**Background**

Food, water and hospital laboratories count bacteria by spreading a sample on agar and counting the colonies. Diluting and spreading by hand is slow and varies from one technician to the next. We need an automatic spiral plater: a bench instrument that lays a liquid sample on a turning agar dish along a spiral, with the volume falling outward. It is sold from a catalogue, and the laboratory's own staff install, clean and maintain it. Plan for 300 a year.

**Goals**

- Draw up to 0.8 mL of sample, plate it, then disinfect and rinse whatever touched it, all after one key press.
- Finish that cycle within 30 s.
- Press on the agar with no more than 4 gf.
- Leave less than 5 % of the disinfectant's strength where the next sample is handled.
- Plate at least 120 dishes on one filling, with no chance of the waste overflowing.
- Let staff change belts, tubing and other wearing parts without lifting the housing off.

**Constraints**

- Dishes: 90 mm type, base 85 to 90 mm across, up to 120 g filled.
- Sample cups: 24 mm across, 20 mm high.
- Disinfectant and water come from 500 mL GL45 bottles beside the instrument.
- Size: 500 mm wide, 480 mm deep and 330 mm high at most, without hoses, mains lead and bottles.
- Mass: 20 kg at most, with empty bottles.
- Supply: 230 V, 45 W, IEC C14 inlet; USB B data socket.
- Pressurised liquid path rated at 8 bar.
- Indoor use, IP10. Surfaces are wiped with alcohol; the liquid path also sees diluted bleach. A leak inside must not reach live parts.
- A hand may lean on the dish support with 50 N.
- It must accept an optional lift-off hood of up to 2 kg.
- Safety to IEC 61010-1.

## Design

**1. What the brief asks of the mechanism**

The forces are small: a 120 g dish, a tip pressing with under 4 gf, and a plunger. The difficulties are light contact, clean rinsing and liquid close to mains. The heaviest loads in the brief come from people: 50 N on the dish support and a 2 kg hood. I allow 8 s of the cycle for plating.

**2. Three stations on one arc**

The stylus must visit the wash, the cup and the dish. A straight slide would need at least 127 mm of travel (half of a 120 mm dish ring, a 38 mm cup holder and half of a 58 mm wash station). That fits, but it puts a rail and a long slot over a wet deck. I choose a turret with an arm of 135 mm reach. The stations lie at 0, 60 and 145 degrees, and the turret needs only one round opening, 58 mm across. Pins stop it at -10 and 180 degrees.

**3. A stylus that floats**

A height-controlled tip would have to follow every unevenness of the agar. Instead the arm pivots freely on two F623 bearings, and a small lifter pushes it up from below without being linked to it. On the agar the arm leaves the lifter.

- The arm is an 8 x 5 mm aluminium bar: about 17 g, centred 53 mm out. A brass weight of about 25 g sits 21 mm behind the pivot. (17 x 53 - 25 x 21) / 135 gives about 3 gf at the tip.
- Lifting takes about 0.2 N at the lifter, 20 mm from the pivot. It is rated at 5 N, and 11 mm of stroke raises the arm to 31 degrees.
- With the arm level, its underside clears the cup's rim by 4 mm.

**4. One drive, used twice**

Turret and turntable share motor, 20:60 belt drive, housing, bearings and home flag.

| Axis | Needed | Given |
|---|---|---|
| Turret, 180 deg/s in 0.1 s | 0.5 kg at 37 mm plus the arm: 0.02 N m | 0.75 N m |
| Turntable, 900 deg/s in 0.5 s | 0.6 kg at 60 mm: 0.07 N m | 0.6 N m |

At 900 deg/s the dish makes 20 turns in 8 s. The torque margin lets the motors run without encoders.

Each spindle runs in two 6001 bearings, 17 mm apart between centres. With the dish ring locked to its hub, a 50 N push at the ring's rim, 60 mm out, gives 3 N m: 176 N on each bearing and 18 MPa in the 12 mm spindle. The turret's spindle has a 7 mm bore for the lifter's lead, so the lead turns on the axis.

**5. Gripping any base from 85 to 90 mm**

Fixed jaws would fit one make of dish. Three coil springs, stretched as chords, leave a circle of 84.6 mm and give way outward. The ring that carries them lifts off for cleaning. It lies on a flat seat 86 mm across, a cone of 20 degrees a side centres it, and three pins drive it. Loose, it would tip under a hand's 50 N at the rim, 17 mm outside that seat: holding it takes 50 x 17 / 43, or 20 N, in the middle. A flat M4 lock there, turned with two fingertips, screws it down.

**6. Dosing, and what happens when the stylus is plugged**

A syringe of 4.6 mm bore has 16.6 mm² of area, so 60 mm of stroke gives 1 mL. With a 2 mm screw and a 1.8 degree motor, one step is 0.17 µL. A 10 mm bore would be shorter but would give 0.8 µL a step. The sample stays in 1.5 m of 1 mm bore PTFE tube, which holds 1.2 mL and is mostly wound on a grooved roller.

At 8 bar the plunger needs 13 N. The drive gives 60 N, and 200 N at its peak, which would make 36 to 120 bar. A pressure sensor therefore sits flush in the stylus's channel. The controller stops at 2 bar, and at 3 bar a comparator disables the syringe's driver by itself. A full-speed wash stays under 1 bar. A relief valve in this channel would add a branch that cannot be rinsed.

**7. Washing in a narrow well**

The stylus dips into an inner bowl of 0.43 mL that spills into an outer, pumped one. Each wash uses 1.2 mL of disinfectant, then 3 mL of water. Line and channel keep 1.3 mL of the water; the other 1.7 mL changes the well four times, leaving about 2 %.

The waste canister holds 2 L against 1 L of supplies, but staff may forget to empty it. A capacitive switch therefore blocks the next cycle at about 1.6 L; it is glued to a rubber strap that presses it to the canister's wall, as glue doesn't stick to HDPE. That leaves 0.4 L for the 5 mL of a running cycle. Unplugged or dead, it blocks the cycle too.

**8. Keeping liquid from the mains**

- A 3.5 mm lip is drawn up round each deck opening, and the parts above hang over it.
- The pump's niche is welded tight, and its floor falls 3 degrees to the window.
- A tray under the valves weeps into the syringe bay. Funnels under syringe and pump drain through the chassis, where a leak shows.
- Inlet, supply and earth stud lie in the middle of the tower, between the wet zones.

**9. Housing and door**

Moulds make little sense for 300 large housings a year. The shell is 2 mm 304 sheet, welded and polished: a 370 mm wide body, a deck 100 mm above the bench and a keypad slope of 39 degrees. A clear door covers the syringe, and its reed switch disables the syringe's driver while it is open. A stop holds the door at 90 degrees. Without it the door would swing out to a width of about 545 mm and come to rest on the two supply plugs, 37 mm from its hinge, where a 50 N push on the handle, 115 mm out, puts about 77 N on each. The stop takes that push as 144 N, 40 mm from the hinge, at 46 MPa. Four pegs on the side walls take the hood.

**How the pieces are made**

- *Top shell:* punched, lips drawn, bent four times. Other sheet parts are laser cut and, where needed, bent.
- *Spindles, hood pegs and ring lock:* turned from 303, which cuts freely.
- *Drive plate, housings, turret, hub, dish ring, syringe frame and door stop:* 6061, turned or milled. Both bearings of a spindle share one bore, cut in one chucking.
- *Bay block, valve tray and funnels:* PVC, which bears bleach; the tray is solvent-welded to the block.
- *Wash station and ferrule:* PTFE. *Cup holder, roller and lifter tip:* acetal.
- *Manifold:* two milled copolyester plates, heat-bonded, so that channels can be cut open and bubbles seen.
- *Bought:* motors, lifter, belts, bearings, rail, syringe, valves, sensors, pump, 24 V supply, couplings, bottles and a 2 L waste canister.

**Cables and hoses**

Motor and sensor leads run to one board on an upright panel, whose flange screens it from the bay's hoses. Supply hoses plug in on the right, waste on the left. The level switch's lead enters at the back and has an in-line plug, so that the canister can be carried off.

**Order of assembly**

1. Press the upper bearing onto each bare spindle. Slide it into its housing from below, then fit spacer, lower bearing, circlips and wave spring.
2. Build both drives on the 6 mm drive plate and stand it on four pillars on the chassis. Add the electrics.
3. Build manifold and syringe drive on the bay block, and bring it into the welded shell from below.
4. Lower the shell over the spindles; screw it down, connect the leads and close the rear.
5. Fit the turret's disc, drop the lifter's plug through the hollow spindle and connect it at the bottom hatch. Set the post over the lead, then fit arm and cap.
6. Fit ring and lock, stations, syringe, roller, door stop, door and bottles.

For service, belts come out through the bottom hatch, with the instrument tipped up; syringe and sample tube are behind the door or in the open.

**Check against the brief**

The relief valve, strap contact, ring catch and polypropylene couplings named below must be in place before release. The model does not have them yet.

- *0.8 mL sample:* met, 1 mL syringe and 1.2 mL tube. *Falling volume along the spiral:* to be tested by weighing.
- *30 s cycle:* to be tested. Estimate 27 s: 8 plating, 12.6 washing, 2.4 for sample strokes, 4 moving. *One key press:* to be shown with the controller's software, which is not in the model.
- *4 gf:* about 3 gf by calculation; the tube's drag is to be tested.
- *5 % residue:* to be tested; about 2 % expected. *Disinfection:* to be tested after a dense sample, as the disinfectant stays in the line for only seconds; a longer stay must fit the 30 s.
- *120 dishes:* met, about 156 with 30 mL left in the water bottle. *Waste:* missed. Strapped on, the level switch blocks the next cycle at about 1.6 L of the canister's 2 L. If staff leave the strap off, the switch reads dry and blocks nothing, and a canister that is never emptied overflows. A contact must be added that blocks the cycle unless the switch is pressed to the canister.
- *Service:* met; valves and pump come out at the back, with the rear cover off.
- *Dishes, cups, bottles, inlet, USB:* met; springs from 84.6 mm in a 102 mm ring, a 25 mm bore for 24 mm cups, GL45 caps, C14 and USB B.
- *Size:* met, 442 x 427 x 289 mm of 500 x 480 x 330 with hose plugs, whether the door is shut or open at its stop.
- *20 kg:* 17.4 kg estimated; to be weighed.
- *230 V, 45 W:* to be tested.
- *8 bar:* missed. Valves are rated 8 bar and the sensor 10; the bonded manifold is to be tested. Overpressure protection is electronic only, and the sensor does not see the syringe while that is joined to the supplies, so a blockage then could burst the glass. A relief valve must sit between syringe and changeover valve, where no sample comes, and open between 3 and 8 bar. To be worked out are a valve that bears bleach and holds little liquid, a safe way out for what it lets go, and, by trial, its effect on dosing and rinsing.
- *IP10:* met; a 50 mm ball must stay out, and even a lifted-off station leaves only 36 mm. *Alcohol and bleach:* missed; bleach attacks the acetal hose plugs and the chromed coupling bodies, which must all become polypropylene; soak test of the manifold and pressure sensor to be done. *Leaks and IEC 61010-1:* to be tested.
- *50 N on the dish support:* met with the ring's lock screwed in; the bearings bear 176 N of about 2.3 kN, the spindle 18 MPa of about 200. If staff leave the lock out, the ring tips onto the deck under a push at the rim; it needs a catch that holds more than 20 N by itself.
- *2 kg hood:* met; one peg can carry all 20 N, which 7 mm out pulls its M3 screw with 38 N of over 1 kN.
- *300 a year:* planned without moulds; making times and prices are to be worked out.

Trade-offs still open:

- There is no emergency stop; the standby key and a watchdog release the drives. A risk assessment must show whether that is enough.
- Without encoders, a lost step may show only at the next homing. The controller must home in every cycle and report a spoilt dish.

design.py (build123d, millimetres) builds the pieces and their assembly, and ends with product, the parts list, where each made piece names the folder of its shop programs. Part 1 of 4:

FILE: design.py
"""Automatic spiral plater: housing, turret with floating stylus arm, turntable, syringe unit, wash station and bottles."""
from math import asin, atan2, cos, degrees, hypot, pi, radians, sin, tan

from build123d import *


# ---------------------------------------------------------------- sizes
PITCH = {2: 0.4, 2.5: 0.45, 3: 0.5, 4: 0.7, 5: 0.8, 6.35: 0.907}  # 6.35 is the 1/4-28 UNF fluid port
CORE = {2: 1.6, 2.5: 2.05, 3: 2.5, 4: 3.3, 5: 4.2, 6.35: 5.5}
CLEAR = {2: 2.4, 3: 3.4, 4: 4.5, 5: 5.5}
UP, DOWN, LEFT, RIGHT, FORE, AFT = (0, 0, 1), (0, 0, -1), (-1, 0, 0), (1, 0, 0), (0, -1, 0), (0, 1, 0)
SIDES = (-1, 1)
PRESS = 0.02  # reamed holes are this much under their dowels
SLIP = 0.05  # play of a dowel in the piece that it locates, and of a rail or block in its groove
DOWEL_D, DOWEL_GRIP = 3, 6
CORD, SEAL_GAP = 1, 0.8  # every O-ring is squeezed by a fifth
BARB_THREAD, BARB_SEAT = 6, 7.5  # an O-ring 5 x 1 lies in a seat under each barb's collar

# Housing
WIDTH, HEIGHT, FRONT, BACK = 370, 289, -210, 209.5
HALF = WIDTH / 2
DECK, DECK_FRONT, TOWER, SLOPE = 100, -130, 82, 39
NOSE = DECK - (DECK_FRONT - FRONT) * tan(radians(SLOPE))
SLOPE_PLANE = Plane((0, FRONT, NOSE), x_dir=RIGHT, z_dir=(0, -sin(radians(SLOPE)), cos(radians(SLOPE))))
SHEET, THIN_SHEET, CHASSIS_T = 2, 1.5, 3
EDGE_BREAK = 0.3  # sheets too large to tumble have their cut edges brushed on both sides
BEND_R, CORNER_R = 10, 25
INSIDE = HALF - SHEET
FOOT_H = 16
FLOOR = FOOT_H + CHASSIS_T
FEET = [(s * 145, y) for s in SIDES for y in (-150, 175)]
LIP_H = 3.5
RETURN, TOP_RETURN = 18, 270  # flanges that carry the rear cover
WINDOW, WINDOW_SIZE, WINDOW_R = (-118, 144.5), (98, 51), 10
PEGS, PEG_Z, PEG_L, PEG_SHANK, PEG_D, PEG_HEAD = (-73, 47), 84, 7, 8, 11, 2
PEG_THREAD = 4
SIDE_SCREWS, SIDE_HOLE = [(-127, 38), (34, 69)], 4
FLANGE_X, FLANGE_Y, REAR_FLANGE = INSIDE - 0.6, (-160, 195), (165, 84)  # the welded shell drops over it with 1.2 to spare
COVER_Z = (70, 285)
COVER_SIDE_SCREWS = [(s * 173, z) for s in SIDES for z in (100, 255)]
COVER_TOP_SCREWS = [(s * 60, 276.5) for s in SIDES]
COVER_LOW_SCREWS = [(s * 60, 77) for s in SIDES]
COVER_SCREWS = COVER_SIDE_SCREWS + COVER_TOP_SCREWS + COVER_LOW_SCREWS
INLET, INLET_CUT, INLET_PITCH = (25, 49), (61, 29), 71  # IEC 60320 C14 module, in the dry middle of the tower
USB, USB_CUT, USB_PITCH = (-45, 49), (13, 12), 27  # USB B panel socket
EARTH, NICHE_EARTH, COVER_EARTH = (-35, 107), (-145, 166), (-150, 180)  # studs on chassis, shell and rear cover
HATCH, HATCH_SIZE, HATCH_LAP = (27, -8), (186, 116), (13, 7)  # under both belts
HATCH_SCREWS = [(a * (HATCH_SIZE[0] + HATCH_LAP[0]) / 2, b * 42) for a in SIDES for b in SIDES]
FUNNELS, FUNNEL_D, FUNNEL_H = [(109, 115), (-92, 152)], 56, 23  # under the syringe and under the pump
SPOUT_D, SPOUT_PITCH, SPOUT_L, SPOUT_THREAD, SPOUT_BORE = 16, 1.5, 10, 7.5, 10
LIFTER_SOCKET = (25, 52, FLOOR + 4)  # at the rear edge of the hatch

# Keypad: x, and the distance up the slope
FILM_X, FILM_S = (2, 178), (4, 96)
FILM_T = 0.3
KEY_D, KEY_H, KEY_RUN, LAMP_D, LAMP_H = 13, 0.7, 0.6, 4, 0.4  # a key clears its switch by 0.2
KEYS = [(x, s) for s in (76, 57) for x in (60, 116, 164)] + [(x, 37.5) for x in (39, 66, 93, 164)] + [(39, 20.5)] + [(x, 19) for x in (115, 139, 164)]
LAMPS = ([(x, 78) for x in (22, 37, 49, 86, 100, 141, 152)] + [(x, 59) for x in (17, 25, 33, 45, 82, 89.5, 97, 104.5)]
         + [(52.5, 39), (79.5, 39), (123, 41), (123, 34), (15, 29), (52.5, 22), (66, 22), (129, 19), (153, 19)])
KEY_BOARD, KEY_BOARD_SIZE, KEY_STANDOFF = (90, 50), (170, 84), 8
KEY_POSTS = [(12, 84), (73, 67), (128, 84), (12, 15), (90, 15), (148, 47), (26, 47), (107, 45)]
BOARD_T, CLINCH_D = 1.6, 4.2  # hole for M3 clinch nuts and standoffs

# Stations: all on the arc of the stylus round the turret
TURRET, REACH = (-12, 36), 135
SAMPLE_ANGLE, TABLE_ANGLE, TURRET_RANGE = 60, 145, (-10, 180)


def polar(r, angle, centre=(0, 0)):
    return centre[0] + r * cos(radians(angle)), centre[1] + r * sin(radians(angle))


WASH_REACH = 134.2  # the middle of the room that the leaning stylus sweeps as it dips
WASH, SAMPLE, TABLE = (polar(r, 180 + a, TURRET) for r, a in ((WASH_REACH, 0), (REACH, SAMPLE_ANGLE), (REACH, TABLE_ANGLE)))
TURRET_OPENING, WASH_OPENING, SAMPLE_OPENING, TABLE_OPENING = 58, 36, 29, 90
OPENINGS = [(TURRET, TURRET_OPENING), (WASH, WASH_OPENING), (SAMPLE, SAMPLE_OPENING), (TABLE, TABLE_OPENING)]
SKIRT_Z = DECK + 2
WASH_D, WASH_H, WASH_BOWL, DRAIN_Z, DRAIN_ANGLE = 58, 16, 43, 7, 35
WASH_FALL, DRAIN_SPOT, DRAIN_FACE, DRAIN_DEPTH = 5, 10, 28.4, 9  # the outer bowl's floor falls to the middle of the drain, whose barb seats on a spot face
BOWL_DEPTH = (WASH_H - DRAIN_Z - WASH_BOWL / 2 * sin(radians(WASH_FALL))) / cos(radians(WASH_FALL))
WELL_D, WELL_BORE, WELL_THROAT, WELL_RIM, WELL_KNEE, WELL_FLOOR = 12, 8, 4, 14, 0, -3  # the inner bowl tapers, and holds 0.43 mL round the stylus
WASTE_ANGLE = 6  # the turret's angle with the stylus over the outer bowl
HOLDER_D, HOLDER_H, HOLDER_BORE, HOLDER_Z = 38, 11.5, 25, DECK + 0.5  # for the low 5 mL sample cup, 24 x 20, whose rim stays 4 under the level arm
HOLDER_FLOOR, HOLDER_FOOT, WASH_FOOT = -2, -11, -12  # the stylus comes within 1 of the cup's bottom

# Rotary drives under the deck
PLATE_Z, PLATE_T, PLATE_X, PLATE_Y = 50, 6, (-72, 142), (-92, 76)
PLATE_TOP = PLATE_Z + PLATE_T
PILLARS = [(x, y) for x in (-59, 129) for y in (-79, 63)]
MOTOR_W, MOTOR_L, MOTOR_PILOT, MOTOR_SHAFT = 42, 38, 22, 5  # NEMA 17
MOTOR_HOLES = [(a * 15.5, b * 15.5) for a in SIDES for b in SIDES]
SMALL_TEETH, LARGE_TEETH, BELT_CENTRES, MOTOR_SLIDE = 20, 60, 58.6, 3  # GT2, belt 200 long
RATIO = LARGE_TEETH / SMALL_TEETH
# axis, direction of its motor, direction of its home sensor
SPINDLES = [(TURRET, 270, 180), (TABLE, 180, 90)]
JOURNAL, BEARING_D, BEARING_W = 12, 28, 8  # 6001
SEAT_PRESS, JOURNAL_PLAY, SEAT_LEAD = 0.01, 0.01, 1  # the upper bearing is pressed onto its seat; the lower one slides under the wave spring
HOUSING_LIP = 25  # it passes the turret spindle's flange, and is within the 6001's abutment of 26
LOW_BEARING, HIGH_BEARING = 53, 70
SHOULDER_Z = HIGH_BEARING + BEARING_W
HOUSING_PILOT, HOUSING_FLANGE, HOUSING_H = 35, 54, 30
HOUSING_HOLES = [polar(22.5, a) for a in (90, 210, 330)]
SPINDLE_Z, SPINDLE_BORE, FLAT_R, FLAT_TOP = 28, 7, 5, 48
FLAG_Z, PULLEY_HUB, PULLEY_SCREW_Z = 30, 30, 3.75
PULLEY_Z = FLAG_Z + SHEET
CLIP_T = 1  # DIN 471, 12 mm
CLIP_Z = LOW_BEARING - 1 - CLIP_T
FLAG_W, FLAG_R, FLAG_HOLES, STOP_R, STOP_D = 8, 35, [(0, s * 10.5) for s in SIDES], 25, 6
STOP_LEAD = degrees(asin((FLAG_W + STOP_D) / 2 / STOP_R))
STOP_PINS = [polar(STOP_R, 180 + a, TURRET) for a in (TURRET_RANGE[0] - STOP_LEAD, TURRET_RANGE[1] + STOP_LEAD)]
BEAM_R, SENSOR_DROP = 32, 12
SENSOR_HOLES = [(14, s * 9.5) for s in SIDES]

# Turret and arm
DOME_D, DOME_WALL, SEAM_Z, DOME_RISE, ARM_SLOT_START = 74, 2.5, 121, 1.5, 24
DISC_FLOOR, DISC_TOP, SPIGOT_H, ARM_SLOT = 105, 107.5, 6, 10
CAP_SCREW_Z, CAP_SCREW_ANGLE, CAP_PEG_HOLE = 3, -60, 2.7
NECK_D, NECK_FLANGE, NECK_PILOT = 16, 24, 10
LEAD_Y, LEAD_HOLE, LEAD_LOW, LEAD_HIGH, LEAD_WAY, LEAD_ARCH = 22, 9, 92, 115, 6.2, 6  # the lifter's lead rises through the disc and passes under an arch in the post
POST_DOWEL, POST_DOWEL_L, DOWEL_SLOT, DOWEL_POCKET = (0, -8.5), 10, 1, 3  # it stands in the spindle and clocks disc and post by their radial slots
POST_W, POST_H, POST_BASE, POST_SLOT, POST_HOLES = 24, 25, 4, 12, [(s * 8.5, 0) for s in SIDES]
PIVOT_Z, PIVOT_D, PIVOT_BEARING, PIVOT_BEARING_W, PIVOT_FLANGE = 125, 3, 10, 4, (11.5, 1)  # F623
PIVOT_END = POST_W / 2 + PIVOT_FLANGE[1] + 0.1  # the flanges stand 0.1 off the post, so the nut puts no load on the balls
ARM_W, ARM_T, ARM_L, ARM_TILT = 8, 5, 130, 18
PIVOT_SPACER = PIVOT_END - PIVOT_BEARING_W - ARM_W / 2
TAIL, WEIGHT_X, WEIGHT_D, WEIGHT_L, WEIGHT_FLAT = 28, -21, 14, 20, 6
STYLUS_LEAN, STYLUS_L, TUBE_D, TUBE_BORE = 10, 25, 1.6, 1
PLATING_TILT = 6  # the arm's angle with the stylus on 3.5 mm of agar
CLAMP_PITCH, SEAT_Z, CONE_D, CONE_H = 0.5, -0.7, 3.6, 1.4  # M5 x 0.5 over a 60 deg seat
FERRULE_BORE = TUBE_D - 0.1
LIFTER_X, LIFTER_HOLES, LIFTER_STROKE, TIP_R = 20, [(0, s * 10.5) for s in SIDES], 11, 3


def tip_height(tilt):
    """Centre of the lifter's round tip when it carries the arm at this angle."""
    return PIVOT_Z + LIFTER_X * tan(radians(tilt)) - (ARM_T / 2 + TIP_R) / cos(radians(tilt))


LIFT = tip_height(ARM_TILT) - tip_height(0)

# Turntable
RING_D, RING_TOP_D, RING_H, RING_BORE, RING_FLOOR = 120, 113, 16, 102, 8
HUB_D, HUB_CONE = 28, 20
HUB_FLANGE, HUB_SEAT, HUB_Z, HUB_SCREW_Z, RING_RECESS = 86, 105, 88, 94, 96
HUB_ROOT = HUB_D + 2 * (SKIRT_Z + RING_FLOOR - HUB_SEAT) * tan(radians(HUB_CONE))
DRIVE_PINS, DRIVE_HOLES = ([polar(30, a) for a in range(0, 360, step)] for step in (120, 30))
DRIVE_HOLE, DRIVE_SINK, DRIVE_DEPTH, DRIVE_PIN_GRIP = 3.4, 4.4, 2.5, 4
TABLE_SPINDLE_TOP = 100
LOCK_D, LOCK_T, LOCK_SINK, LOCK_PLAY, LOCK_STUD, LOCK_THREAD = 36, 1.2, 1.3, 0.2, 3.8, 4  # the lock lies just under the dish, and presses on the ring, not on the hub
LOCK_Z, LOCK_GRIPS, LOCK_GRIP_D = SKIRT_Z + RING_FLOOR - LOCK_SINK, [(s * 10, 0) for s in SIDES], 9
SPRING_ANGLES, SPRING_R, SPRING_D, SPRING_Z, SPRING_SPAN = (79, 199, 319), 45.3, 6, 11.4, 52  # they grip the base of a 90 mm dish, 85 to 90 across
RAMP_R, RAMP_ANGLE, RAMP_DEPTH, RAMP_L, HOLLOW_R = 43.4, 30, 1.4, 24, 50.8  # a coil that a wide base presses down slides outward on the ramp under it
RAMP_FOOT = RAMP_R + RAMP_DEPTH / tan(radians(RAMP_ANGLE))
SLOT_R, SLOT_W, SLOT_CUTTER, SLOT_HALF = 56, 6.4, 14, 30  # the slots end square
SPRING_PINS = [polar(hypot(SPRING_R, SPRING_SPAN / 2), a + s * degrees(asin(SPRING_SPAN / 2 / hypot(SPRING_R, SPRING_SPAN / 2)))) for a in SPRING_ANGLES for s in SIDES]
SPRING_PIN_D, SPRING_PIN_L = 2, 14
SPRING_WIRE, SPRING_FREE = 0.6, 36  # light enough that the ring stays on its hub when a dish is lifted out
SPRING_L = SPRING_SPAN + SPRING_PIN_D + 2 * SPRING_WIRE  # the springs' hooks lie round the pins

# Syringe bay
BAY_X, BAY_Z, BAY_WALL, BAY_R = 80, (120, 272), 122, 10
BAY_FRONT, BAY_BACK, BAY_LEDGE = TOWER + SHEET, 132, (142, 274)
BLOCK_X, BLOCK_Z = (72, INSIDE - 0.3), (112, HEIGHT - SHEET)
TOP_SCREWS = [(87.5, 136), (142.5, 136)]
BAY_FLANGE_X, BAY_FLANGE_T, BAY_NOTCH, BAY_STUDS, BAY_STUD_HOLE = 56, 6, (165, 217), [(64, 135), (64, 255)], 6  # bolted to the tower's front
TRAY_X, TRAY_Z, TRAY_L, TRAY_WALL, TRAY_FLOOR = (80, 140), (235.5, 244), 40, 3, 2
WEEP_D, WEEP_X = 4, 130  # drains the valves' tray into the bay
SYRINGE, STROKE = (109, 110), 62  # 60 for 1 mL in a 4.6 mm bore, and 1 to spare at each stop
SLOT_TOP, SLOT_WIDTH, SLOT_FRONT = 163, 25, 98.5
HEAD_SCREWS = [(s * 15, 187.5) for s in SIDES]
HEAD_DOWELS, SPINE_SCREWS, SPINE_DOWELS = ([(x, HEAD_SCREWS[0][1]) for x in xs] for xs in ((0, 32), (-9.5, 27), (9.5, 37)))
HEAD_SINK = 5
ROLLER, ROLLER_D, ROLLER_L = (94, 210), 19, 64
GROOVE_START, GROOVE_PITCH, GROOVE_TURNS, GROOVE_W, GROOVE_DEPTH = 4, 2.5, 21.5, 1.5, 1.6  # the groove pinches the tube by 0.1
GROOVE_END, RING_W, COIL_ANGLE = GROOVE_START + GROOVE_PITCH * GROOVE_TURNS, 2, 7330  # 1.5 m of tube in all, which holds 1.2 mL
LAND_ENDS = (GROOVE_START + RING_W / 2 - 0.2, GROOVE_END - RING_W / 2 + 0.2)
LIQUID_SENSORS, PRONG, PRONG_GAP = [(141, 216), (162, 218)], (9, 5), 5
SENSOR_EAR, SENSOR_BASE, TUBE_SLOT_OFFSET = -10, 4, 15
BAY_LIGHT_HOLE = (173, 268)
SUPPLY_COUPLINGS, WASTE_COUPLING, COUPLING_HOLE = [(107, 189), (107, 167)], (100, 145), 13
MANIFOLD_Z, MANIFOLD_X, MANIFOLD_H, MANIFOLD_T, VALVE_PLATE_T = 257, (-28, 36), 29, 12, 7
MANIFOLD_Y = BAY_WALL - VALVE_PLATE_T
MANIFOLD_SCREWS = [(-22.5, -8.5), (29, -3)]
MANIFOLD_DOWELS, INSERT_D, INSERT_DEPTH = [(-24, -2.5), (31, 7)], 3, 5.5
GAUGE, GAUGE_NOSE, GAUGE_DEPTH, GAUGE_THREAD = (21.5, -7), 3, 5.5, 4  # the pressure sensor's 1/4-28 port; its diaphragm is flush with the wall of the stylus's channel
VALVES, PORT_PITCH, VALVE_SCREW_Z, BARBS = (-11, 0, 11), 4.5, 9.5, [(s * 21.5, 6) for s in SIDES]
VALVE_PORTS = [(x, z * PORT_PITCH) for x in VALVES for z in ((0, 1) if x else (-1, 0, 1))]
STYLUS_PORT, PORT_DEPTH, PORT_THREAD, PASSAGE, CHANNEL_DEPTH = (7, -6), 6, 4.5, 1.5, 1
CHANNELS = [((VALVES[0], PORT_PITCH), (VALVES[2], PORT_PITCH)), ((VALVES[0], 0), BARBS[0]), ((VALVES[2], 0), BARBS[1]),
            ((0, -PORT_PITCH), (3, -3), (GAUGE[0], -3), GAUGE, STYLUS_PORT)]

# Syringe drive; y is measured from the lead screw
SCREW_Y, HEAD_Z, HEAD_T, SPINE_Y, SPINE_T = 162, 180, 16, 22, 8
SPINE_X, SPINE_Z = (-21, 42), 48
RAIL_W, GUIDE_W, SEAT_DEPTH = 9, 20, 1  # rail and block each lie in a groove
RAIL_Y = SPINE_Y + SEAT_DEPTH
RAIL_L, RAIL_H, GUIDE_Z, GUIDE_L = 130, 10, 151, 40  # MGN9H
RAIL_TOP = HEAD_Z - 1  # the rail's cut end stays clear of the head
RAIL_SCREWS = [RAIL_TOP - z for z in (125, 65, 5)]
GUIDE_HOLES = [(a * 7.5, b * 8) for a in SIDES for b in SIDES]
GUIDE_SINK, END_PIN_D = 3.5, 4
END_PINS = [(7.5, GUIDE_Z + (GUIDE_L + END_PIN_D) / 2), (7.5, GUIDE_Z - STROKE - (GUIDE_L + END_PIN_D) / 2)]
CARRIER_W, CARRIER_Z, CARRIER_H, PAD_T, PAD_TOP = 23, 115, 22, 6, 163
NUT_HOLES, NUT_BORE = [(s * 8, 0) for s in SIDES], 10.7
BUTTON_D, BUTTON_FLANGE, BUTTON_T, BUTTON_Z = 7, 12, 2, 127.5  # the plunger's foot
FLOAT, END_PLAY = 1, 0.05  # of that foot in the clamp's T-slot
CLAMP_T, CLAMP_Z, CLAMP_SCREWS, CLAMP_SCREW_Z = 7, 121, (-8.3, 8.3), 132.5
VANE, VANE_BEAM, SYRINGE_SENSOR_DROP = (9, 119), 21, 6

# Door
DOOR_T, DOOR_GAP, HINGE, HINGE_Z, HINGE_H = 6, 0.8, (HALF + 4.5, TOWER + 3), (140, 250), 25
HINGE_SCREW_Y, HINGE_SCREW_PITCH, DOOR_SCREW_PITCH = 102, 14, 7
PLUG_L, PLUG_TIP_D = 36, 4
DOOR_SWING, DOOR_STOP_Z, DOOR_STOP_REACH, DOOR_STOP_T, DOOR_STOP_FOOT = 90, 218, 41, 6, (8, 45)  # the hinges have no stop of their own; the foot ends where the bay's wall backs the sheet
HANDLE, HANDLE_SIZE, HANDLE_SCREWS = (74.5, 182), (37, 22, 12), [(12.5, s * 6) for s in SIDES]
MAGNET_X, MAGNET_D, MAGNET_T, KEEPER, REED_Z = -9.5, 10, 4, (12, 2), 199

# Drain pump
NICHE_X, NICHE_BACK, NICHE_TOP, NICHE_FALL = -63, 136, 178, 3
NICHE_LOW = WINDOW[1] - WINDOW_SIZE[1] / 2 - THIN_SHEET  # its floor is flush with the window's sill
NICHE_HEEL = NICHE_LOW + (NICHE_BACK - BAY_FRONT) * tan(radians(NICHE_FALL))
PUMP, PUMP_PORTS, PUMP_SCREWS, PUMP_PAD_T, PORT_SLOT = (-89, 148), [(5, 0), (-5, 0)], [(12, 12), (-12, -12)], 2, 9
NICHE_GROMMET = (-165, 164)

# Electrics
PANEL_X, PANEL_W, PANEL_Y, PANEL_TOP = 6, 132, 150, 262
PANEL_SCREWS = [(PANEL_X + x, 168) for x in (-48, 0, 48)]
SUPPLY_Z, SUPPLY_SCREWS = 62, (22, 77)
MAINS_WAY, MAINS_HOLE, SPLASH_Y = (7, 49), 16, 174
BOARD_Z, BOARD_SIZE, BOARD_STANDOFF = 180, (124, 150), 10
BOARD_HOLES = [(s * 55, v) for s in SIDES for v in (-69, 0, 69)]
# sockets of the main board, from its middle as seen from the rear
SOCKETS = {"lifter": (39, -65), "turret": (13, -65), "table": (-13, -65), "syringe": (-39, -65), "power": (-53, -14), "turret home": (54, 14), "usb": (54, 36),
           "table home": (-54, 13), "syringe home": (-54, 26), "liquid 1": (-54, 39), "liquid 2": (-54, 52), "keypad": (54, -16), "level": (54, -40), "door": (-54, -32), "pressure": (-29, 26),
           "niche light": (42, 66), "pump": (28, 66), "valve 1": (7, 66), "valve 2": (-9, 66), "valve 3": (-25, 66), "bay light": (-41, 66)}
KEY_SOCKET = (60, 36)

# Bottles: place, and the direction of the vent; the third is the waste canister, which holds twice what the other two do
BOTTLES = [((238, 268), 15), ((333, 210), -72), ((-115, 310), 0)]
BOTTLE_D, BOTTLE_H, CAP_Z, CAP_H, PORT_R, VENT_LEAN = 86, 176, 154, 28, 10, 35  # GL45
CANISTER, CANISTER_R, CANISTER_WALL = (150, 110, 148), 20, 1.5
LEVEL, LEVEL_D, LEVEL_T = (-90, BOTTLES[2][0][1] - CANISTER[1] / 2, 105), 28, 12  # on the canister's wall, at about 1.6 L
STRAP_W, STRAP_T = 10, 1.5
LEVEL_WAY, LEVEL_HOLE = (-90, 49), 9  # its lead's way in, through the chassis' rear flange


# ---------------------------------------------------------------- sketch and hole helpers
def outline(corners, plane=Plane.XY):
    """Polygon through (u, v), (u, v, radius) or (u, v, 0, chamfer)."""
    with BuildSketch(plane) as sketch:
        Polygon(*(c[:2] for c in corners), align=None)
        for u, v, *edge in corners:
            if any(edge):
                corner = sketch.sketch_local.vertices().sort_by_distance((u, v, 0))[0]
                fillet(corner, edge[0]) if edge[0] else chamfer(corner, edge[1])
    face = sketch.sketch.face()
    return face if face.normal_at().dot(plane.z_dir) > 0 else -face


def turned(*corners):
    """Half section of a round piece, from (diameter, z) corners."""
    return outline([(d / 2, *rest) for d, *rest in corners], Plane.XZ)


def strip(path, t, plane):
    """Section of bent sheet: path runs along one face with the metal on its right; a corner is (u, v, inside radius)."""
    points = [Vector(*p[:2]) for p in path]
    ways = [(b - a).normalized() for a, b in zip(points, points[1:])]
    near, far = [], []
    for p, at, a, b in zip(path, points, [ways[0], *ways], [*ways, ways[-1]]):
        other = at + Vector(a.Y + b.Y, -a.X - b.X) * t / (1 + a.dot(b))
        r, outer = (p[2], a.cross(b).Z < 0) if len(p) > 2 else (0, None)
        near.append((at.X, at.Y, r + t * (outer is True)))
        far.append((other.X, other.Y, r + t * (outer is False)))
    return outline(near + far[::-1], plane)


def facing(at, way):
    """A place whose z points along way."""
    return Location(Plane(at, z_dir=way))


def drill(points, way, d, depth):
    """Holes that start at the points and run along way."""
    with Locations(*(facing(p, way) for p in points)):
        Cylinder(d / 2, depth, align=(Align.CENTER, Align.CENTER, Align.MIN), mode=Mode.SUBTRACT)


def tap(points, way, size, depth):
    """Blind threads, drilled three pitches deeper."""
    drill(points, way, CORE[size], depth + 3 * PITCH[size])
    drill(points, way, size, depth)


def slab(x, y, z, mode=Mode.ADD):
    """A box between three pairs of coordinates."""
    with Locations((sum(x) / 2, sum(y) / 2, sum(z) / 2)):
        Box(abs(x[1] - x[0]), abs(y[1] - y[0]), abs(z[1] - z[0]), mode=mode)


def break_edges(sheet, t, size):
    """Chamfers both sides of a sheet along its cut faces, which are no wider than it is thick; size 0 leaves it as cut."""
    if size:
        edges = [e for face in sheet.faces() if 2 * face.area <= t * sum(e.length for e in face.edges()) for e in face.edges()]
        chamfer([e for e in edges if edges.count(e) == 1], size)


def at_y(y):
    """Sketch plane seen from the front: u is x, v is z, and it extrudes toward the front."""
    return Plane.XZ.offset(-y)


def on_z(points, z, centre=(0, 0)):
    return [(centre[0] + x, centre[1] + y, z) for x, y in points]


def on_y(points, y, centre=(0, 0)):
    return [(centre[0] + x, y, centre[1] + z) for x, z in points]


def on_x(points, x):
    return [(x, y, z) for y, z in points]


def on_slope(points, depth=0):
    return [tuple(SLOPE_PLANE.from_local_coords((x, s, -depth))) for x, s in points]


def around(centre, angle, points):
    """Points turned by angle and moved to centre."""
    return [polar(v, angle + 90, polar(u, angle, centre)) for u, v in points]


SLOPE_OUT, SLOPE_IN = tuple(SLOPE_PLANE.z_dir), tuple(-SLOPE_PLANE.z_dir)
MOTORS = [polar(BELT_CENTRES, a, axis) for axis, a, _ in SPINDLES]
HOME_SENSOR_HOLES = [p for axis, _, a in SPINDLES for p in around(polar(BEAM_R, a, axis), a, SENSOR_HOLES)]
HOUSING_SCREWS = [p for axis, _, _ in SPINDLES for p in around(axis, 0, HOUSING_HOLES)]
HINGE_SCREWS = [(HINGE_SCREW_Y, z + s * HINGE_SCREW_PITCH / 2) for z in (*HINGE_Z, DOOR_STOP_Z) for s in SIDES]  # the last two hold the door's stop
DOOR_SCREWS = [(HINGE[1], z + s * DOOR_SCREW_PITCH / 2) for z in HINGE_Z for s in SIDES]
LIQUID_SENSOR_SCREWS = [polar(SENSOR_EAR, 45, c) for c in LIQUID_SENSORS]
VALVE_SCREWS = [(x, s * VALVE_SCREW_Z) for x in VALVES for s in SIDES]
SYRINGE_SENSOR_HOLES = [(VANE_BEAM + u, VANE[1] + v) for u, v in SENSOR_HOLES]
BOARD_POSTS = [(PANEL_X - u, BOARD_Z + v) for u, v in BOARD_HOLES]
INLET_SCREWS, USB_SCREWS = ([(c[0] + s * pitch / 2, c[1]) for s in SIDES] for c, pitch in ((INLET, INLET_PITCH), (USB, USB_PITCH)))
CLAMP_PLACE = Location((ARM_L, 0, 0), (0, -STYLUS_LEAN, 0))
BOWL_PLACE = Location((0, 0, WASH_H), (0, WASH_FALL, 0))


# ---------------------------------------------------------------- housing
def make_top_shell(edge=EDGE_BREAK):
    """Slope, deck, tower front and roof in one sheet, with a lip drawn up round each opening of the deck."""
    path = [(FRONT, NOSE), (DECK_FRONT, DECK, BEND_R), (TOWER, DECK, BEND_R), (TOWER, HEIGHT, BEND_R), (BACK, HEIGHT, SHEET), (BACK, TOP_RETURN)]
    run = CORNER_R / cos(radians(SLOPE))
    with BuildPart() as shell:
        extrude(strip(path, SHEET, Plane.YZ), HALF, both=True)
        with BuildSketch(SLOPE_PLANE):
            with Locations(*((s * HALF, 0) for s in SIDES)):
                Rectangle(2 * CORNER_R, 2 * run)
            with Locations(*((s * (HALF - CORNER_R), run) for s in SIDES)):
                Ellipse(CORNER_R, run, mode=Mode.SUBTRACT)
        extrude(amount=-SHEET, mode=Mode.SUBTRACT)
        with BuildSketch(at_y(TOWER)), Locations(WINDOW):
            RectangleRounded(*WINDOW_SIZE, WINDOW_R)
        extrude(amount=-SHEET, mode=Mode.SUBTRACT)
        extrude(bay_outline(TOWER), -SHEET, mode=Mode.SUBTRACT)
        break_edges(shell, SHEET, edge)
        for points, d in ((KEYS, 9), (LAMPS, 4), (KEY_POSTS, CLINCH_D)):
            drill(on_slope(points), SLOPE_IN, d, SHEET)
        for centre, d in OPENINGS:
            with BuildSketch(Plane.XY.offset(DECK)), Locations(centre):
                Circle((d + SHEET) / 2)
            extrude(amount=LIP_H)
            drill(on_z([centre], DECK + LIP_H), DOWN, d, LIP_H + SHEET)
        with Locations(*on_z(TOP_SCREWS, HEIGHT)):
            CounterSinkHole(2, 3.4, SHEET, 90)
        drill(on_y(COVER_TOP_SCREWS, BACK), FORE, CLINCH_D, SHEET)
    return shell.part


def bay_outline(y, inset=0.0, right=HALF + 1):
    left, low, high = BAY_X + inset, BAY_Z[0] + inset, BAY_Z[1] - inset
    return outline([(left, low, BAY_R - inset), (right, low), (right, high), (left, high, BAY_R - inset)], at_y(y))


def under_slope(y):
    return NOSE + (y - FRONT) * tan(radians(SLOPE)) - SHEET / cos(radians(SLOPE))


def wall_top(angle):
    """Height of the wall's square-cut edge round a front corner, from 0 at the front to 90 at the side."""
    c = cos(radians(angle))
    return under_slope(FRONT + CORNER_R * (1 - c) + 0.6 * SHEET * c * c)


def make_side_wall(edge=EDGE_BREAK):
    """Both sides and the nose in one strip, welded under the top shell."""
    r, tangent, roof = CORNER_R - SHEET, FRONT + CORNER_R, HEIGHT - SHEET
    plan = [(HALF - RETURN, BACK), (HALF, BACK, SHEET), (HALF, FRONT, r), (-HALF, FRONT, r), (-HALF, BACK, SHEET), (RETURN - HALF, BACK)]
    knee, heel, ledge = DECK_FRONT + SHEET * tan(radians(SLOPE / 2)), BACK - 2 * SHEET, TOP_RETURN - 1
    side = [(FRONT, FLOOR), (BACK, FLOOR), (BACK, ledge - 3), (heel - 2, ledge - 3), (heel - 2, ledge), (heel, ledge), (heel, roof), (BAY_FRONT, roof, BEND_R),
            (BAY_FRONT, DECK - SHEET, BEND_R + SHEET), (knee, DECK - SHEET, BEND_R), (tangent, wall_top(90)), (FRONT, wall_top(90))]
    with BuildPart() as wall:
        extrude(strip(plan, SHEET, Plane.XY), HEIGHT)
        extrude(outline(side, Plane.YZ), HALF, both=True, mode=Mode.INTERSECT)
        slab((CORNER_R - HALF, HALF - CORNER_R), (FRONT, tangent), (wall_top(0), DECK), Mode.SUBTRACT)
        for s in SIDES:
            ribs = [outline([(r - 2, wall_top(a)), (CORNER_R + 2, wall_top(a)), (CORNER_R + 2, DECK), (r - 2, DECK)],
                            Plane((s * (HALF - CORNER_R), tangent, 0), x_dir=(s * sin(radians(a)), -cos(radians(a)), 0), z_dir=(-cos(radians(a)), -s * sin(radians(a)), 0))) for a in range(0, 91, 10)]
            loft(ribs, mode=Mode.SUBTRACT)
            extrude(outline([(heel, ledge), (heel + SHEET, ledge), (heel + SHEET, roof, 0, SHEET), (heel - 1, roof), (heel - 1, ledge)], Plane.YZ.offset(s * INSIDE)), s * SHEET)
        slab((INSIDE, HALF), (TOWER, TOWER + DOOR_T + DOOR_GAP), BAY_Z, Mode.SUBTRACT)
        break_edges(wall, SHEET, edge)
        for s in SIDES:
            for points, d in ((SIDE_SCREWS, SIDE_HOLE), ([(y, PEG_Z) for y in PEGS], CLEAR[3])):
                drill(on_x(points, s * HALF), (-s, 0, 0), d, SHEET)
        drill(on_x(SUPPLY_COUPLINGS, HALF), LEFT, COUPLING_HOLE, SHEET)
        drill(on_x([WASTE_COUPLING], -HALF), RIGHT, COUPLING_HOLE, SHEET)
        drill(on_x(HINGE_SCREWS, HALF), LEFT, CLEAR[3], SHEET)
        drill(on_y(COVER_SIDE_SCREWS, BACK), FORE, CLINCH_D, SHEET)
    return wall.part


def make_pump_niche():
    """Lines the left window and carries the drain pump, whose two barbs stand side by side in a slot. It is welded tight all round, and its floor falls to the window's sill."""
    t = THIN_SHEET
    path = [(BAY_FRONT, NICHE_TOP), (NICHE_BACK, NICHE_TOP, t), (NICHE_BACK, NICHE_HEEL, t), (BAY_FRONT + 0.1, NICHE_LOW)]
    with BuildPart() as niche:
        extrude(strip(path, t, Plane.YZ.offset(-INSIDE)), INSIDE + NICHE_X - t)
        with BuildSketch(at_y(NICHE_BACK)), Locations(PUMP):
            SlotCenterPoint((0, 0), PUMP_PORTS[0], PORT_SLOT)
        extrude(amount=t, mode=Mode.SUBTRACT)
        drill(on_y([NICHE_GROMMET], NICHE_BACK), FORE, 8, t)
        drill(on_y(PUMP_SCREWS, NICHE_BACK, PUMP), FORE, CLEAR[3], t)
        drill(on_y([NICHE_EARTH], NICHE_BACK), FORE, 4, t)
    return niche.part


def make_niche_end():
    """Closes the niche toward the electrics."""
    r = 2 * THIN_SHEET
    with BuildPart() as end:
        extrude(outline([(BAY_FRONT, NICHE_LOW), (NICHE_BACK, NICHE_HEEL, r), (NICHE_BACK, NICHE_TOP, r), (BAY_FRONT, NICHE_TOP)], Plane.YZ.offset(NICHE_X)), -THIN_SHEET)
    return end.part


def make_chassis(edge=EDGE_BREAK):
    """Bottom tray."""
    t, (first, last), (rear_x, rear_top) = CHASSIS_T, FLANGE_Y, REAR_FLANGE
    neck, (lug_y, lug_z), low = FLANGE_X - 3 * t, SIDE_SCREWS[1], SIDE_SCREWS[0][1] + 9
    half = [(HALF, FRONT, CORNER_R), (HALF, first - 4, 2), (neck, first - 4), (neck, last)]
    flanges = [(first, FOOT_H), (last, FOOT_H), (last, low, 4), (lug_y + 18, low, 4), (lug_y + 12, lug_z + 9, 4), (lug_y - 12, lug_z + 9, 4), (lug_y - 18, low, 4), (first, low, 4)]
    with BuildPart() as tray:
        extrude(strip([(FLANGE_X, DECK), (FLANGE_X, FOOT_H, t), (-FLANGE_X, FOOT_H, t), (-FLANGE_X, DECK)], t, at_y(first)), first - last)
        extrude(outline(flanges, Plane.YZ), HALF, both=True, mode=Mode.INTERSECT)
        extrude(outline(half + [(-x, *rest) for x, *rest in half[::-1]], Plane.XY.offset(FOOT_H)), t)
        extrude(strip([(BACK, rear_top), (BACK, FOOT_H, t), (last, FOOT_H)], t, Plane.YZ), rear_x, both=True)
        for centre, size in ((INLET, INLET_CUT), (USB, USB_CUT)):
            with BuildSketch(at_y(BACK)), Locations(centre):
                RectangleRounded(*size, 1.5)
            extrude(amount=t, mode=Mode.SUBTRACT)
        with BuildSketch(Plane.XY.offset(FOOT_H)), Locations(HATCH):
            RectangleRounded(*HATCH_SIZE, 10)
        extrude(amount=t, mode=Mode.SUBTRACT)
        break_edges(tray, t, edge)
        drill(on_y(INLET_SCREWS + COVER_LOW_SCREWS, BACK), FORE, 3, t)
        drill(on_y(USB_SCREWS, BACK), FORE, CLEAR[3], t)
        drill(on_y([LEVEL_WAY], BACK), FORE, LEVEL_HOLE, t)
        drill(on_z(FEET + PANEL_SCREWS, FOOT_H) + on_z(HATCH_SCREWS, FOOT_H, HATCH), UP, 3, t)
        drill(on_z([EARTH], FOOT_H), UP, 4, t)
        drill(on_z(PILLARS, FOOT_H), UP, CLEAR[4], t)
        drill(on_z(FUNNELS, FOOT_H), UP, SPOUT_D + 0.5, t)
        for s in SIDES:
            drill(on_x(SIDE_SCREWS, s * FLANGE_X), (-s, 0, 0), 3, t)
    return tray.part


def make_drip_funnel():
    """Leads a leak out through the chassis, where it is seen; the spout is M16 x 1.5."""
    rim = FUNNEL_H - 7
    with BuildPart() as funnel:
        revolve(turned((SPOUT_BORE, -SPOUT_L), (SPOUT_D, -SPOUT_L, 0, 1), (SPOUT_D, 0), (24, 0), (24, 3), (FUNNEL_D, rim), (FUNNEL_D, FUNNEL_H, 0, 0.3), (FUNNEL_D - 3, FUNNEL_H),
                       (FUNNEL_D - 3, rim + 2), (SPOUT_BORE, 2)), Axis.Z)
    return funnel.part


def make_belt_cover():
    """Closes the hatch through which the belts are changed and tensioned."""
    with BuildPart() as cover:
        with BuildSketch():
            RectangleRounded(*(size + 2 * lap for size, lap in zip(HATCH_SIZE, HATCH_LAP)), 10)
            with Locations(*HATCH_SCREWS):
                Circle(CLEAR[3] / 2 + 0.1, mode=Mode.SUBTRACT)
        extrude(amount=THIN_SHEET)
    return cover.part


def make_rear_cover(edge=EDGE_BREAK):
    """With vent slots low and high behind the electrics."""
    with BuildPart() as cover:
        with BuildSketch(at_y(0)):
            with Locations((0, sum(COVER_Z) / 2)):
                RectangleRounded(2 * INSIDE - 4, COVER_Z[1] - COVER_Z[0], 4)
            with Locations((0, 112), (0, 245)), GridLocations(10, 0, 16, 1):
                SlotOverall(30, 3, 90, mode=Mode.SUBTRACT)
        extrude(amount=-THIN_SHEET)
        break_edges(cover, THIN_SHEET, edge)
        drill(on_y([*COVER_SCREWS, COVER_EARTH], 0), AFT, 4, THIN_SHEET)
    return cover.part


def make_electronics_panel():
    """Carries the supply on its front and the main board on its back; the right flange screens the board from the bay's hoses."""
    t, left, right, back = SHEET, PANEL_X - PANEL_W / 2, PANEL_X + PANEL_W / 2, PANEL_Y + SHEET
    with BuildPart() as panel:
        extrude(strip([(PANEL_Y + 26, FLOOR), (PANEL_Y, FLOOR, t), (PANEL_Y, PANEL_TOP)], t, Plane.YZ.offset(PANEL_X)), PANEL_W / 2 - 3 * t, both=True)
        extrude(strip([(left - 4, back - 14), (left - 4, back, t), (right + 2, back, t), (right + 2, SPLASH_Y)], t, Plane.XY.offset(FLOOR + 10)), PANEL_TOP - FLOOR - 10)
        drill(on_z(PANEL_SCREWS, FLOOR), UP, CLEAR[3] + 0.2, t)
        drill(on_y([(PANEL_X, SUPPLY_Z + z) for z in SUPPLY_SCREWS], PANEL_Y), AFT, CLEAR[3], t)
        drill(on_y(BOARD_POSTS, PANEL_Y), AFT, CLINCH_D, t)
        drill(on_y([MAINS_WAY], PANEL_Y), AFT, MAINS_HOLE, t)
    return panel.part


def make_hood_peg():
    with BuildPart() as peg:
        brim = PEG_L - PEG_HEAD
        revolve(turned((0, 0), (PEG_SHANK, 0, 0, 0.3), (PEG_SHANK, brim - (PEG_D - PEG_SHANK) / 2), (PEG_D, brim), (PEG_D, PEG_L, 0, 0.6), (0, PEG_L)), Axis.Z)
        tap([(0, 0, 0)], UP, 3, PEG_THREAD)
    return peg.part


def film_outline(plane=Plane.XY):
    (left, right), (low, high) = FILM_X, FILM_S
    return outline([(left, low, 5), (right, low, 24), (right, high, 5), (left, high, 5)], plane)


def make_keypad_film():
    """Unbroken polyester overlay with pillow-embossed keys; the blister over each lamp is left unprinted and clear."""
    with BuildPart() as film:
        extrude(film_outline(), FILM_T)
        for z, mode in ((FILM_T, Mode.ADD), (0, Mode.SUBTRACT)):
            for points, d, h in ((KEYS, KEY_D, KEY_H), (LAMPS, LAMP_D, LAMP_H)):
                with Locations(*on_z(points, z)):
                    r = (d - FILM_T + z) / 2
                    Cone(r, r - KEY_RUN, h, align=(Align.CENTER, Align.CENTER, Align.MIN), mode=mode)
    return film.part


def make_keypad_board():
    with BuildPart() as board:
        with BuildSketch():
            RectangleRounded(*KEY_BOARD_SIZE, 3)
            with Locations(*((x - KEY_BOARD[0], s - KEY_BOARD[1]) for x, s in KEY_POSTS)):
                Circle(1.6, mode=Mode.SUBTRACT)
        extrude(amount=BOARD_T)
    return board.part


def make_main_board():
    with BuildPart() as board:
        with BuildSketch():
            RectangleRounded(*BOARD_SIZE, 3)
            with Locations(*BOARD_HOLES):
                Circle(1.6, mode=Mode.SUBTRACT)
        extrude(amount=BOARD_T)
    return board.part


def make_pump_pad():
    """The pump's screws squeeze it by 0.3; drawn free."""
    with BuildPart() as pad:
        with BuildSketch():
            RectangleRounded(40, 40, 4)
            for points, d in ((PUMP_PORTS, 6), (PUMP_SCREWS, CLEAR[3])):
                with Locations(*points):
                    Circle(d / 2, mode=Mode.SUBTRACT)
        extrude(amount=PUMP_PAD_T)
    return pad.part


# ---------------------------------------------------------------- rotary drives
def make_drive_plate():
    (left, right), (front, back) = PLATE_X, PLATE_Y
    with BuildPart() as plate:
        extrude(outline([(left, front, 10), (right, front, 10), (right, back, 10), (left, back, 10)]), PLATE_T)
        drill(on_z([TURRET, TABLE], 0), UP, HOUSING_PILOT, PLATE_T)
        with BuildSketch():
            for motor, (_, angle, _) in zip(MOTORS, SPINDLES):
                with Locations(motor):
                    SlotCenterToCenter(MOTOR_SLIDE, MOTOR_PILOT + 0.4, angle)
                    with Locations(*MOTOR_HOLES):
                        SlotCenterToCenter(MOTOR_SLIDE, CLEAR[3], angle)
        extrude(amount=PLATE_T, mode=Mode.SUBTRACT)
        for points, d in ((PILLARS, CLEAR[4]), (HOUSING_SCREWS, 4), (HOME_SENSOR_HOLES, 3), (STOP_PINS, STOP_D - PRESS)):
            drill(on_z(points, 0), UP, d, PLATE_T)
    return plate.part


def make_pillar():
    h = PLATE_Z - FLOOR
    with BuildPart() as pillar:
        revolve(turned((0, 0), (14, 0, 0, 0.5), (14, h, 0, 0.5), (0, h)), Axis.Z)
        tap([(0, 0, 0)], UP, 4, 8)
        tap([(0, 0, h)], DOWN, 4, 8)
    return pillar.part


def make_spindle_housing():
    """Both bearings sit in one bore, between its lip and a DIN 472 circlip; the spindle goes in from below, with the upper bearing on it."""
    groove, seat, pilot = LOW_BEARING - PLATE_Z, SHOULDER_Z - PLATE_Z, HOUSING_PILOT - 0.04
    with BuildPart() as housing:
        revolve(turned((BEARING_D, 0, 0, 0.5), (pilot, 0, 0, 0.5), (pilot, PLATE_T), (HOUSING_FLANGE, PLATE_T, 0, 0.5), (HOUSING_FLANGE, PLATE_T + 5, 0, 0.5), (36, PLATE_T + 5, 0.5),
                       (36, HOUSING_H, 0, 0.5), (HOUSING_LIP, HOUSING_H, 0, 0.3), (HOUSING_LIP, seat), (BEARING_D, seat), (BEARING_D, groove), (29.4, groove), (29.4, groove - 1.3), (BEARING_D, groove - 1.3)), Axis.Z)
        drill(on_z(HOUSING_HOLES, PLATE_T), UP, CLEAR[4], 5)
    return housing.part


def make_bearing_spacer():
    h, d = HIGH_BEARING - LOW_BEARING - BEARING_W, BEARING_D - 0.1
    with BuildPart() as spacer:
        revolve(turned((24, 0, 0, 0.2), (d, 0, 0, 0.3), (d, h, 0, 0.3), (24, h, 0, 0.2)), Axis.Z)
    return spacer.part


def journal():
    """Corners of the end that both spindles share, from the tip to the shoulder: a sliding fit with its DIN 471 groove, a lead-in and the press seat."""
    slide, seat, start, shoulder = JOURNAL - JOURNAL_PLAY, JOURNAL + SEAT_PRESS, HIGH_BEARING - SPINDLE_Z, SHOULDER_Z - SPINDLE_Z
    groove = [(d, CLIP_Z + dz - SPINDLE_Z) for d, dz in ((slide, 0), (11.5, 0), (11.5, CLIP_T + 0.1), (slide, CLIP_T + 0.1))]
    return [(slide, 0, 0, 0.5), *groove, (slide, start - SEAT_LEAD), (seat, start), (seat, shoulder), (NECK_D, shoulder, 0, 0.2)]


def make_turret_spindle():
    """Hollow, for the lifter's lead; its flange carries the dowel that clocks disc and post."""
    top = DISC_FLOOR - SPINDLE_Z
    with BuildPart() as spindle:
        revolve(turned((SPINDLE_BORE, 0, 0, 0.5), *journal(), (NECK_D, top - 8, 0.5), (NECK_FLANGE, top - 8, 0, 0.5), (NECK_FLANGE, top, 0, 0.3), (NECK_PILOT - 0.03, top),
                       (NECK_PILOT - 0.03, top + 4.5, 0, 0.4), (SPINDLE_BORE, top + 4.5, 0, 0.5)), Axis.Z)
        slab((FLAT_R, JOURNAL), (-JOURNAL, JOURNAL), (0, FLAT_TOP - SPINDLE_Z), Mode.SUBTRACT)
        tap(on_z(POST_HOLES, top), DOWN, 3, 5)
        drill(on_z([POST_DOWEL], top), DOWN, DOWEL_D - PRESS, POST_DOWEL_L / 2)
    return spindle.part


def make_table_spindle():
    neck, top = HUB_Z - SPINDLE_Z, TABLE_SPINDLE_TOP - SPINDLE_Z
    with BuildPart() as spindle:
        revolve(turned((0, 0), *journal(), (NECK_D, neck, 0, 0.2), (JOURNAL - 0.02, neck), (JOURNAL - 0.02, top, 0, 0.5), (0, top)), Axis.Z)
        slab((FLAT_R, JOURNAL), (-JOURNAL, JOURNAL), (0, FLAT_TOP - SPINDLE_Z), Mode.SUBTRACT)
        slab((FLAT_R, JOURNAL), (-JOURNAL, JOURNAL), (neck + 2, top), Mode.SUBTRACT)
    return spindle.part


def make_home_flag():
    """Keyed on the spindle's flat and screwed to the pulley; its finger breaks the home beam and meets the stop pins."""
    with BuildPart() as flag:
        with BuildSketch() as blank:
            Circle(PULLEY_HUB / 2)
            with Locations((FLAG_R / 2, 0)):
                RectangleRounded(FLAG_R, FLAG_W, 1)
            fillet(blank.vertices().filter_by_position(Axis.X, PULLEY_HUB / 2 - 2, PULLEY_HUB / 2 - 0.1), 3)
        extrude(amount=SHEET)
        with BuildSketch():
            Circle(JOURNAL / 2 + 0.1)
            with Locations((FLAT_R + 0.1 + JOURNAL / 2, 0)):
                Rectangle(JOURNAL, JOURNAL, mode=Mode.SUBTRACT)
        extrude(amount=SHEET, mode=Mode.SUBTRACT)
        drill(on_z(FLAG_HOLES, 0), UP, CLEAR[3], SHEET)
    return flag.part


# ---------------------------------------------------------------- turret and arm; x runs along the arm
def dowel_slot(z, depth):
    """Close on the dowel's flanks, and free toward the pilot."""
    with BuildSketch(Plane.XY.offset(z)) as slot, Locations(POST_DOWEL):
        SlotCenterToCenter(DOWEL_SLOT, DOWEL_D + SLIP, 90)
    extrude(slot.sketch, depth, mode=Mode.SUBTRACT)


def make_turret_disc():
    """Its skirt hangs over the deck's lip; the floor is sunk for the arm's tail, and the spigot is notched for the arm and its pivot screw."""
    floor, top, seam = (z - SKIRT_Z for z in (DISC_FLOOR, DISC_TOP, SEAM_Z))
    spigot = DOME_D - 2 * DOME_WALL - 0.1
    with BuildPart() as disc:
        revolve(turned((NECK_PILOT, floor, 0, 0.3), (68, floor, 0.5), (68, 0, 0, 0.3), (DOME_D, 0, 0, 0.4), (DOME_D, seam, 0, 0.2), (spigot, seam), (spigot, seam + SPIGOT_H, 0, 0.5),
                       (65.5, seam + SPIGOT_H, 0, 0.3), (65.5, top, 0.5), (NECK_PILOT, top)), Axis.Z)
        slab((30, DOME_D), (-ARM_SLOT / 2, ARM_SLOT / 2), (seam, seam + SPIGOT_H), Mode.SUBTRACT)
        slab((-ARM_SLOT / 2, ARM_SLOT / 2), (-DOME_D, DOME_D), (seam, seam + SPIGOT_H), Mode.SUBTRACT)
        drill([(*polar(spigot / 2, CAP_SCREW_ANGLE), seam + CAP_SCREW_Z)], (*polar(-1, CAP_SCREW_ANGLE), 0), CAP_PEG_HOLE, 3)
        for points, d in ((POST_HOLES, CLEAR[3]), ([(LIFTER_X, 0)], 7.1), (around((LIFTER_X, 0), 0, LIFTER_HOLES), CLEAR[2]), ([(0, LEAD_Y)], LEAD_HOLE)):
            drill(on_z(points, floor), UP, d, top - floor)
        dowel_slot(floor, top - floor)
    return disc.part

def make_turret_cap():
    r, bore, crown = DOME_D / 2, DOME_D / 2 - DOME_WALL, DOME_RISE + DOME_D / 2
    with BuildPart() as cap:
        with BuildSketch(Plane.XZ):
            with BuildLine():
                Polyline((bore, SPIGOT_H + 0.5), (bore, 0.3), (bore + 0.3, 0), (r - 0.2, 0), (r, 0.2), (r, DOME_RISE))
                RadiusArc((r, DOME_RISE), (0, crown), -r)
                Polyline((0, crown), (0, crown - 4), (10, crown - 4))
                RadiusArc((10, crown - 4), (bore, SPIGOT_H + 0.5), bore)
            make_face()
        revolve(axis=Axis.Z)
        extrude(outline([(ARM_SLOT_START, -ARM_SLOT / 2, 4.5), (DOME_D, -ARM_SLOT / 2), (DOME_D, ARM_SLOT / 2), (ARM_SLOT_START, ARM_SLOT / 2, 4.5)]), crown, mode=Mode.SUBTRACT)
        drill([(*polar(r, CAP_SCREW_ANGLE), CAP_SCREW_Z)], (*polar(-1, CAP_SCREW_ANGLE), 0), 2.5, DOME_WALL + 1)
    return cap.part


def make_pivot_post():
    """A flanged bearing is pushed into each cheek from outside. An arch, open at the foot, is set over the lifter's lead once that hangs in the spindle."""
    pivot = PIVOT_Z - DISC_TOP
    with BuildPart() as post:
        with BuildSketch():
            RectangleRounded(POST_W, POST_W, 3)
        extrude(amount=POST_H)
        slab((-POST_W, POST_W), (-POST_SLOT / 2, POST_SLOT / 2), (POST_BASE, POST_H), Mode.SUBTRACT)
        drill([(0, 0, 0)], UP, NECK_PILOT, POST_BASE)
        drill(on_z(POST_HOLES, 0), UP, CLEAR[3], POST_BASE)
        with Locations(*(facing((0, s * POST_W / 2, pivot), (0, s, 0)) for s in SIDES)):
            CounterSinkHole(PIVOT_BEARING / 2, PIVOT_BEARING / 2 + 0.3, POST_W / 2, 90)
        with BuildSketch(at_y(0)):
            SlotCenterPoint((0, 0), (0, LEAD_HIGH - DISC_TOP), LEAD_ARCH)
        extrude(amount=-POST_W, mode=Mode.SUBTRACT)
        dowel_slot(0, DOWEL_POCKET)
    return post.part


def make_pivot_spacer():
    with BuildPart() as spacer:
        revolve(turned((3.1, 0), (4.4, 0, 0, 0.1), (4.4, PIVOT_SPACER, 0, 0.1), (3.1, PIVOT_SPACER)), Axis.Z)
    return spacer.part


def make_arm():
    """Flat bar; at its tip a thread, a step and a conical seat."""
    with BuildPart() as arm:
        extrude(outline([(-TAIL, -ARM_W / 2, 1), (ARM_L + ARM_W / 2, -ARM_W / 2, 3.5), (ARM_L + ARM_W / 2, ARM_W / 2, 3.5), (-TAIL, ARM_W / 2, 1)]), ARM_T / 2, both=True)
        drill([(0, -ARM_W / 2, 0)], AFT, PIVOT_D, ARM_W)
        drill([(WEIGHT_X, 0, -ARM_T / 2)], UP, CLEAR[3], ARM_T)
        seat = turned((0, -5), (2, -5), (2, SEAT_Z - CONE_H), (CONE_D, SEAT_Z), (5 - CLAMP_PITCH, SEAT_Z), (5 - CLAMP_PITCH, SEAT_Z + 0.8), (5, SEAT_Z + 0.8), (5, 5), (0, 5))
        revolve(CLAMP_PLACE * seat, Axis.Z.located(CLAMP_PLACE), mode=Mode.SUBTRACT)
    return arm.part


def make_counterweight():
    """Lies across the tail on its flat; it leaves 2 to 3 gf on the stylus."""
    with BuildPart() as weight:
        revolve(turned((0, -WEIGHT_L / 2), (WEIGHT_D, -WEIGHT_L / 2, 0, 0.8), (WEIGHT_D, WEIGHT_L / 2, 0, 0.8), (0, WEIGHT_L / 2)), Axis.Z)
        slab((-WEIGHT_D, WEIGHT_D), (-WEIGHT_D, -WEIGHT_FLAT), (-WEIGHT_L, WEIGHT_L), Mode.SUBTRACT)
        tap([(0, -WEIGHT_FLAT, 0)], AFT, 3, 7)
    return weight.part


def make_lifter_tip():
    with BuildPart() as tip:
        with BuildSketch(Plane.XZ):
            with BuildLine():
                Polyline((0, TIP_R), (0, -4), (TIP_R, -4), (TIP_R, 0))
                RadiusArc((TIP_R, 0), (0, TIP_R), -TIP_R)
            make_face()
        revolve(axis=Axis.Z)
        tap([(0, 0, -4)], UP, 2, 3.5)
    return tip.part


def make_stylus():
    """The tube's end is cut on the slant, and turned in the ferrule so that its whole face lies on the agar."""
    slant = radians(STYLUS_LEAN + PLATING_TILT)
    with BuildPart() as stylus:
        revolve(turned((TUBE_BORE, -1), (TUBE_D, -1), (TUBE_D, STYLUS_L + 8), (TUBE_BORE, STYLUS_L + 8)), Axis.Z)
        split(bisect_by=Plane((0, 0, 0), z_dir=(sin(slant), 0, cos(slant))))
    return stylus.part


def make_ferrule():
    """Its cone closes on the tube when the screw presses on its collar."""
    with BuildPart() as ferrule:
        revolve(turned((FERRULE_BORE, -CONE_H + 0.1), (2.1, -CONE_H + 0.1), (CONE_D, 0), (CONE_D, 1.2), (2.6, 1.2), (2.6, 6.2), (FERRULE_BORE, 6.2)), Axis.Z)
    return ferrule.part


def make_clamp_screw():
    """Hollow, M5 x 0.5, with a knurled head."""
    with BuildPart() as screw:
        revolve(turned((2.8, 0), (5, 0, 0, 0.35), (5, 2), (4.3, 2), (4.3, 3), (7, 3, 0, 0.2), (7, 5, 0, 0.3), (2.8, 5)), Axis.Z)
    return screw.part


# ---------------------------------------------------------------- turntable and stations
def make_table_hub():
    """The ring lies on the wide flange; the cone only centres it, and is too steep to wedge."""
    seat, top, end = HUB_SEAT - HUB_Z, LOCK_Z - LOCK_PLAY - HUB_Z, TABLE_SPINDLE_TOP + 1 - HUB_Z
    with BuildPart() as hub:
        revolve(turned((JOURNAL, 0, 0, 0.5), (26, 0, 0, 0.5), (26, seat - DRIVE_PIN_GRIP, 0.5), (HUB_FLANGE, seat - DRIVE_PIN_GRIP, 0, 0.4), (HUB_FLANGE, seat, 0, 0.4), (HUB_ROOT - 0.1, seat),
                       (HUB_ROOT - 0.1 - 2 * (top - seat) * tan(radians(HUB_CONE)), top, 0.5), (0, top), (0, end), (JOURNAL, end)), Axis.Z)
        drill([(0, 0, HUB_SCREW_Z - HUB_Z)], RIGHT, 4, 13)
        drill(on_z(DRIVE_PINS, seat), DOWN, DOWEL_D - PRESS, DRIVE_PIN_GRIP)
        tap([(0, 0, top)], DOWN, 4, LOCK_THREAD)
    return hub.part


def make_ring_lock():
    """Screws the dish ring down on its hub; two fingertips turn it by its holes."""
    with BuildPart() as lock:
        revolve(turned((0, -LOCK_STUD), (4, -LOCK_STUD, 0, 0.4), (4, 0), (LOCK_D, 0, 0, 0.2), (LOCK_D, LOCK_T, 0, 0.3), (0, LOCK_T)), Axis.Z)
        drill(on_z(LOCK_GRIPS, 0), UP, LOCK_GRIP_D, LOCK_T)
    return lock.part
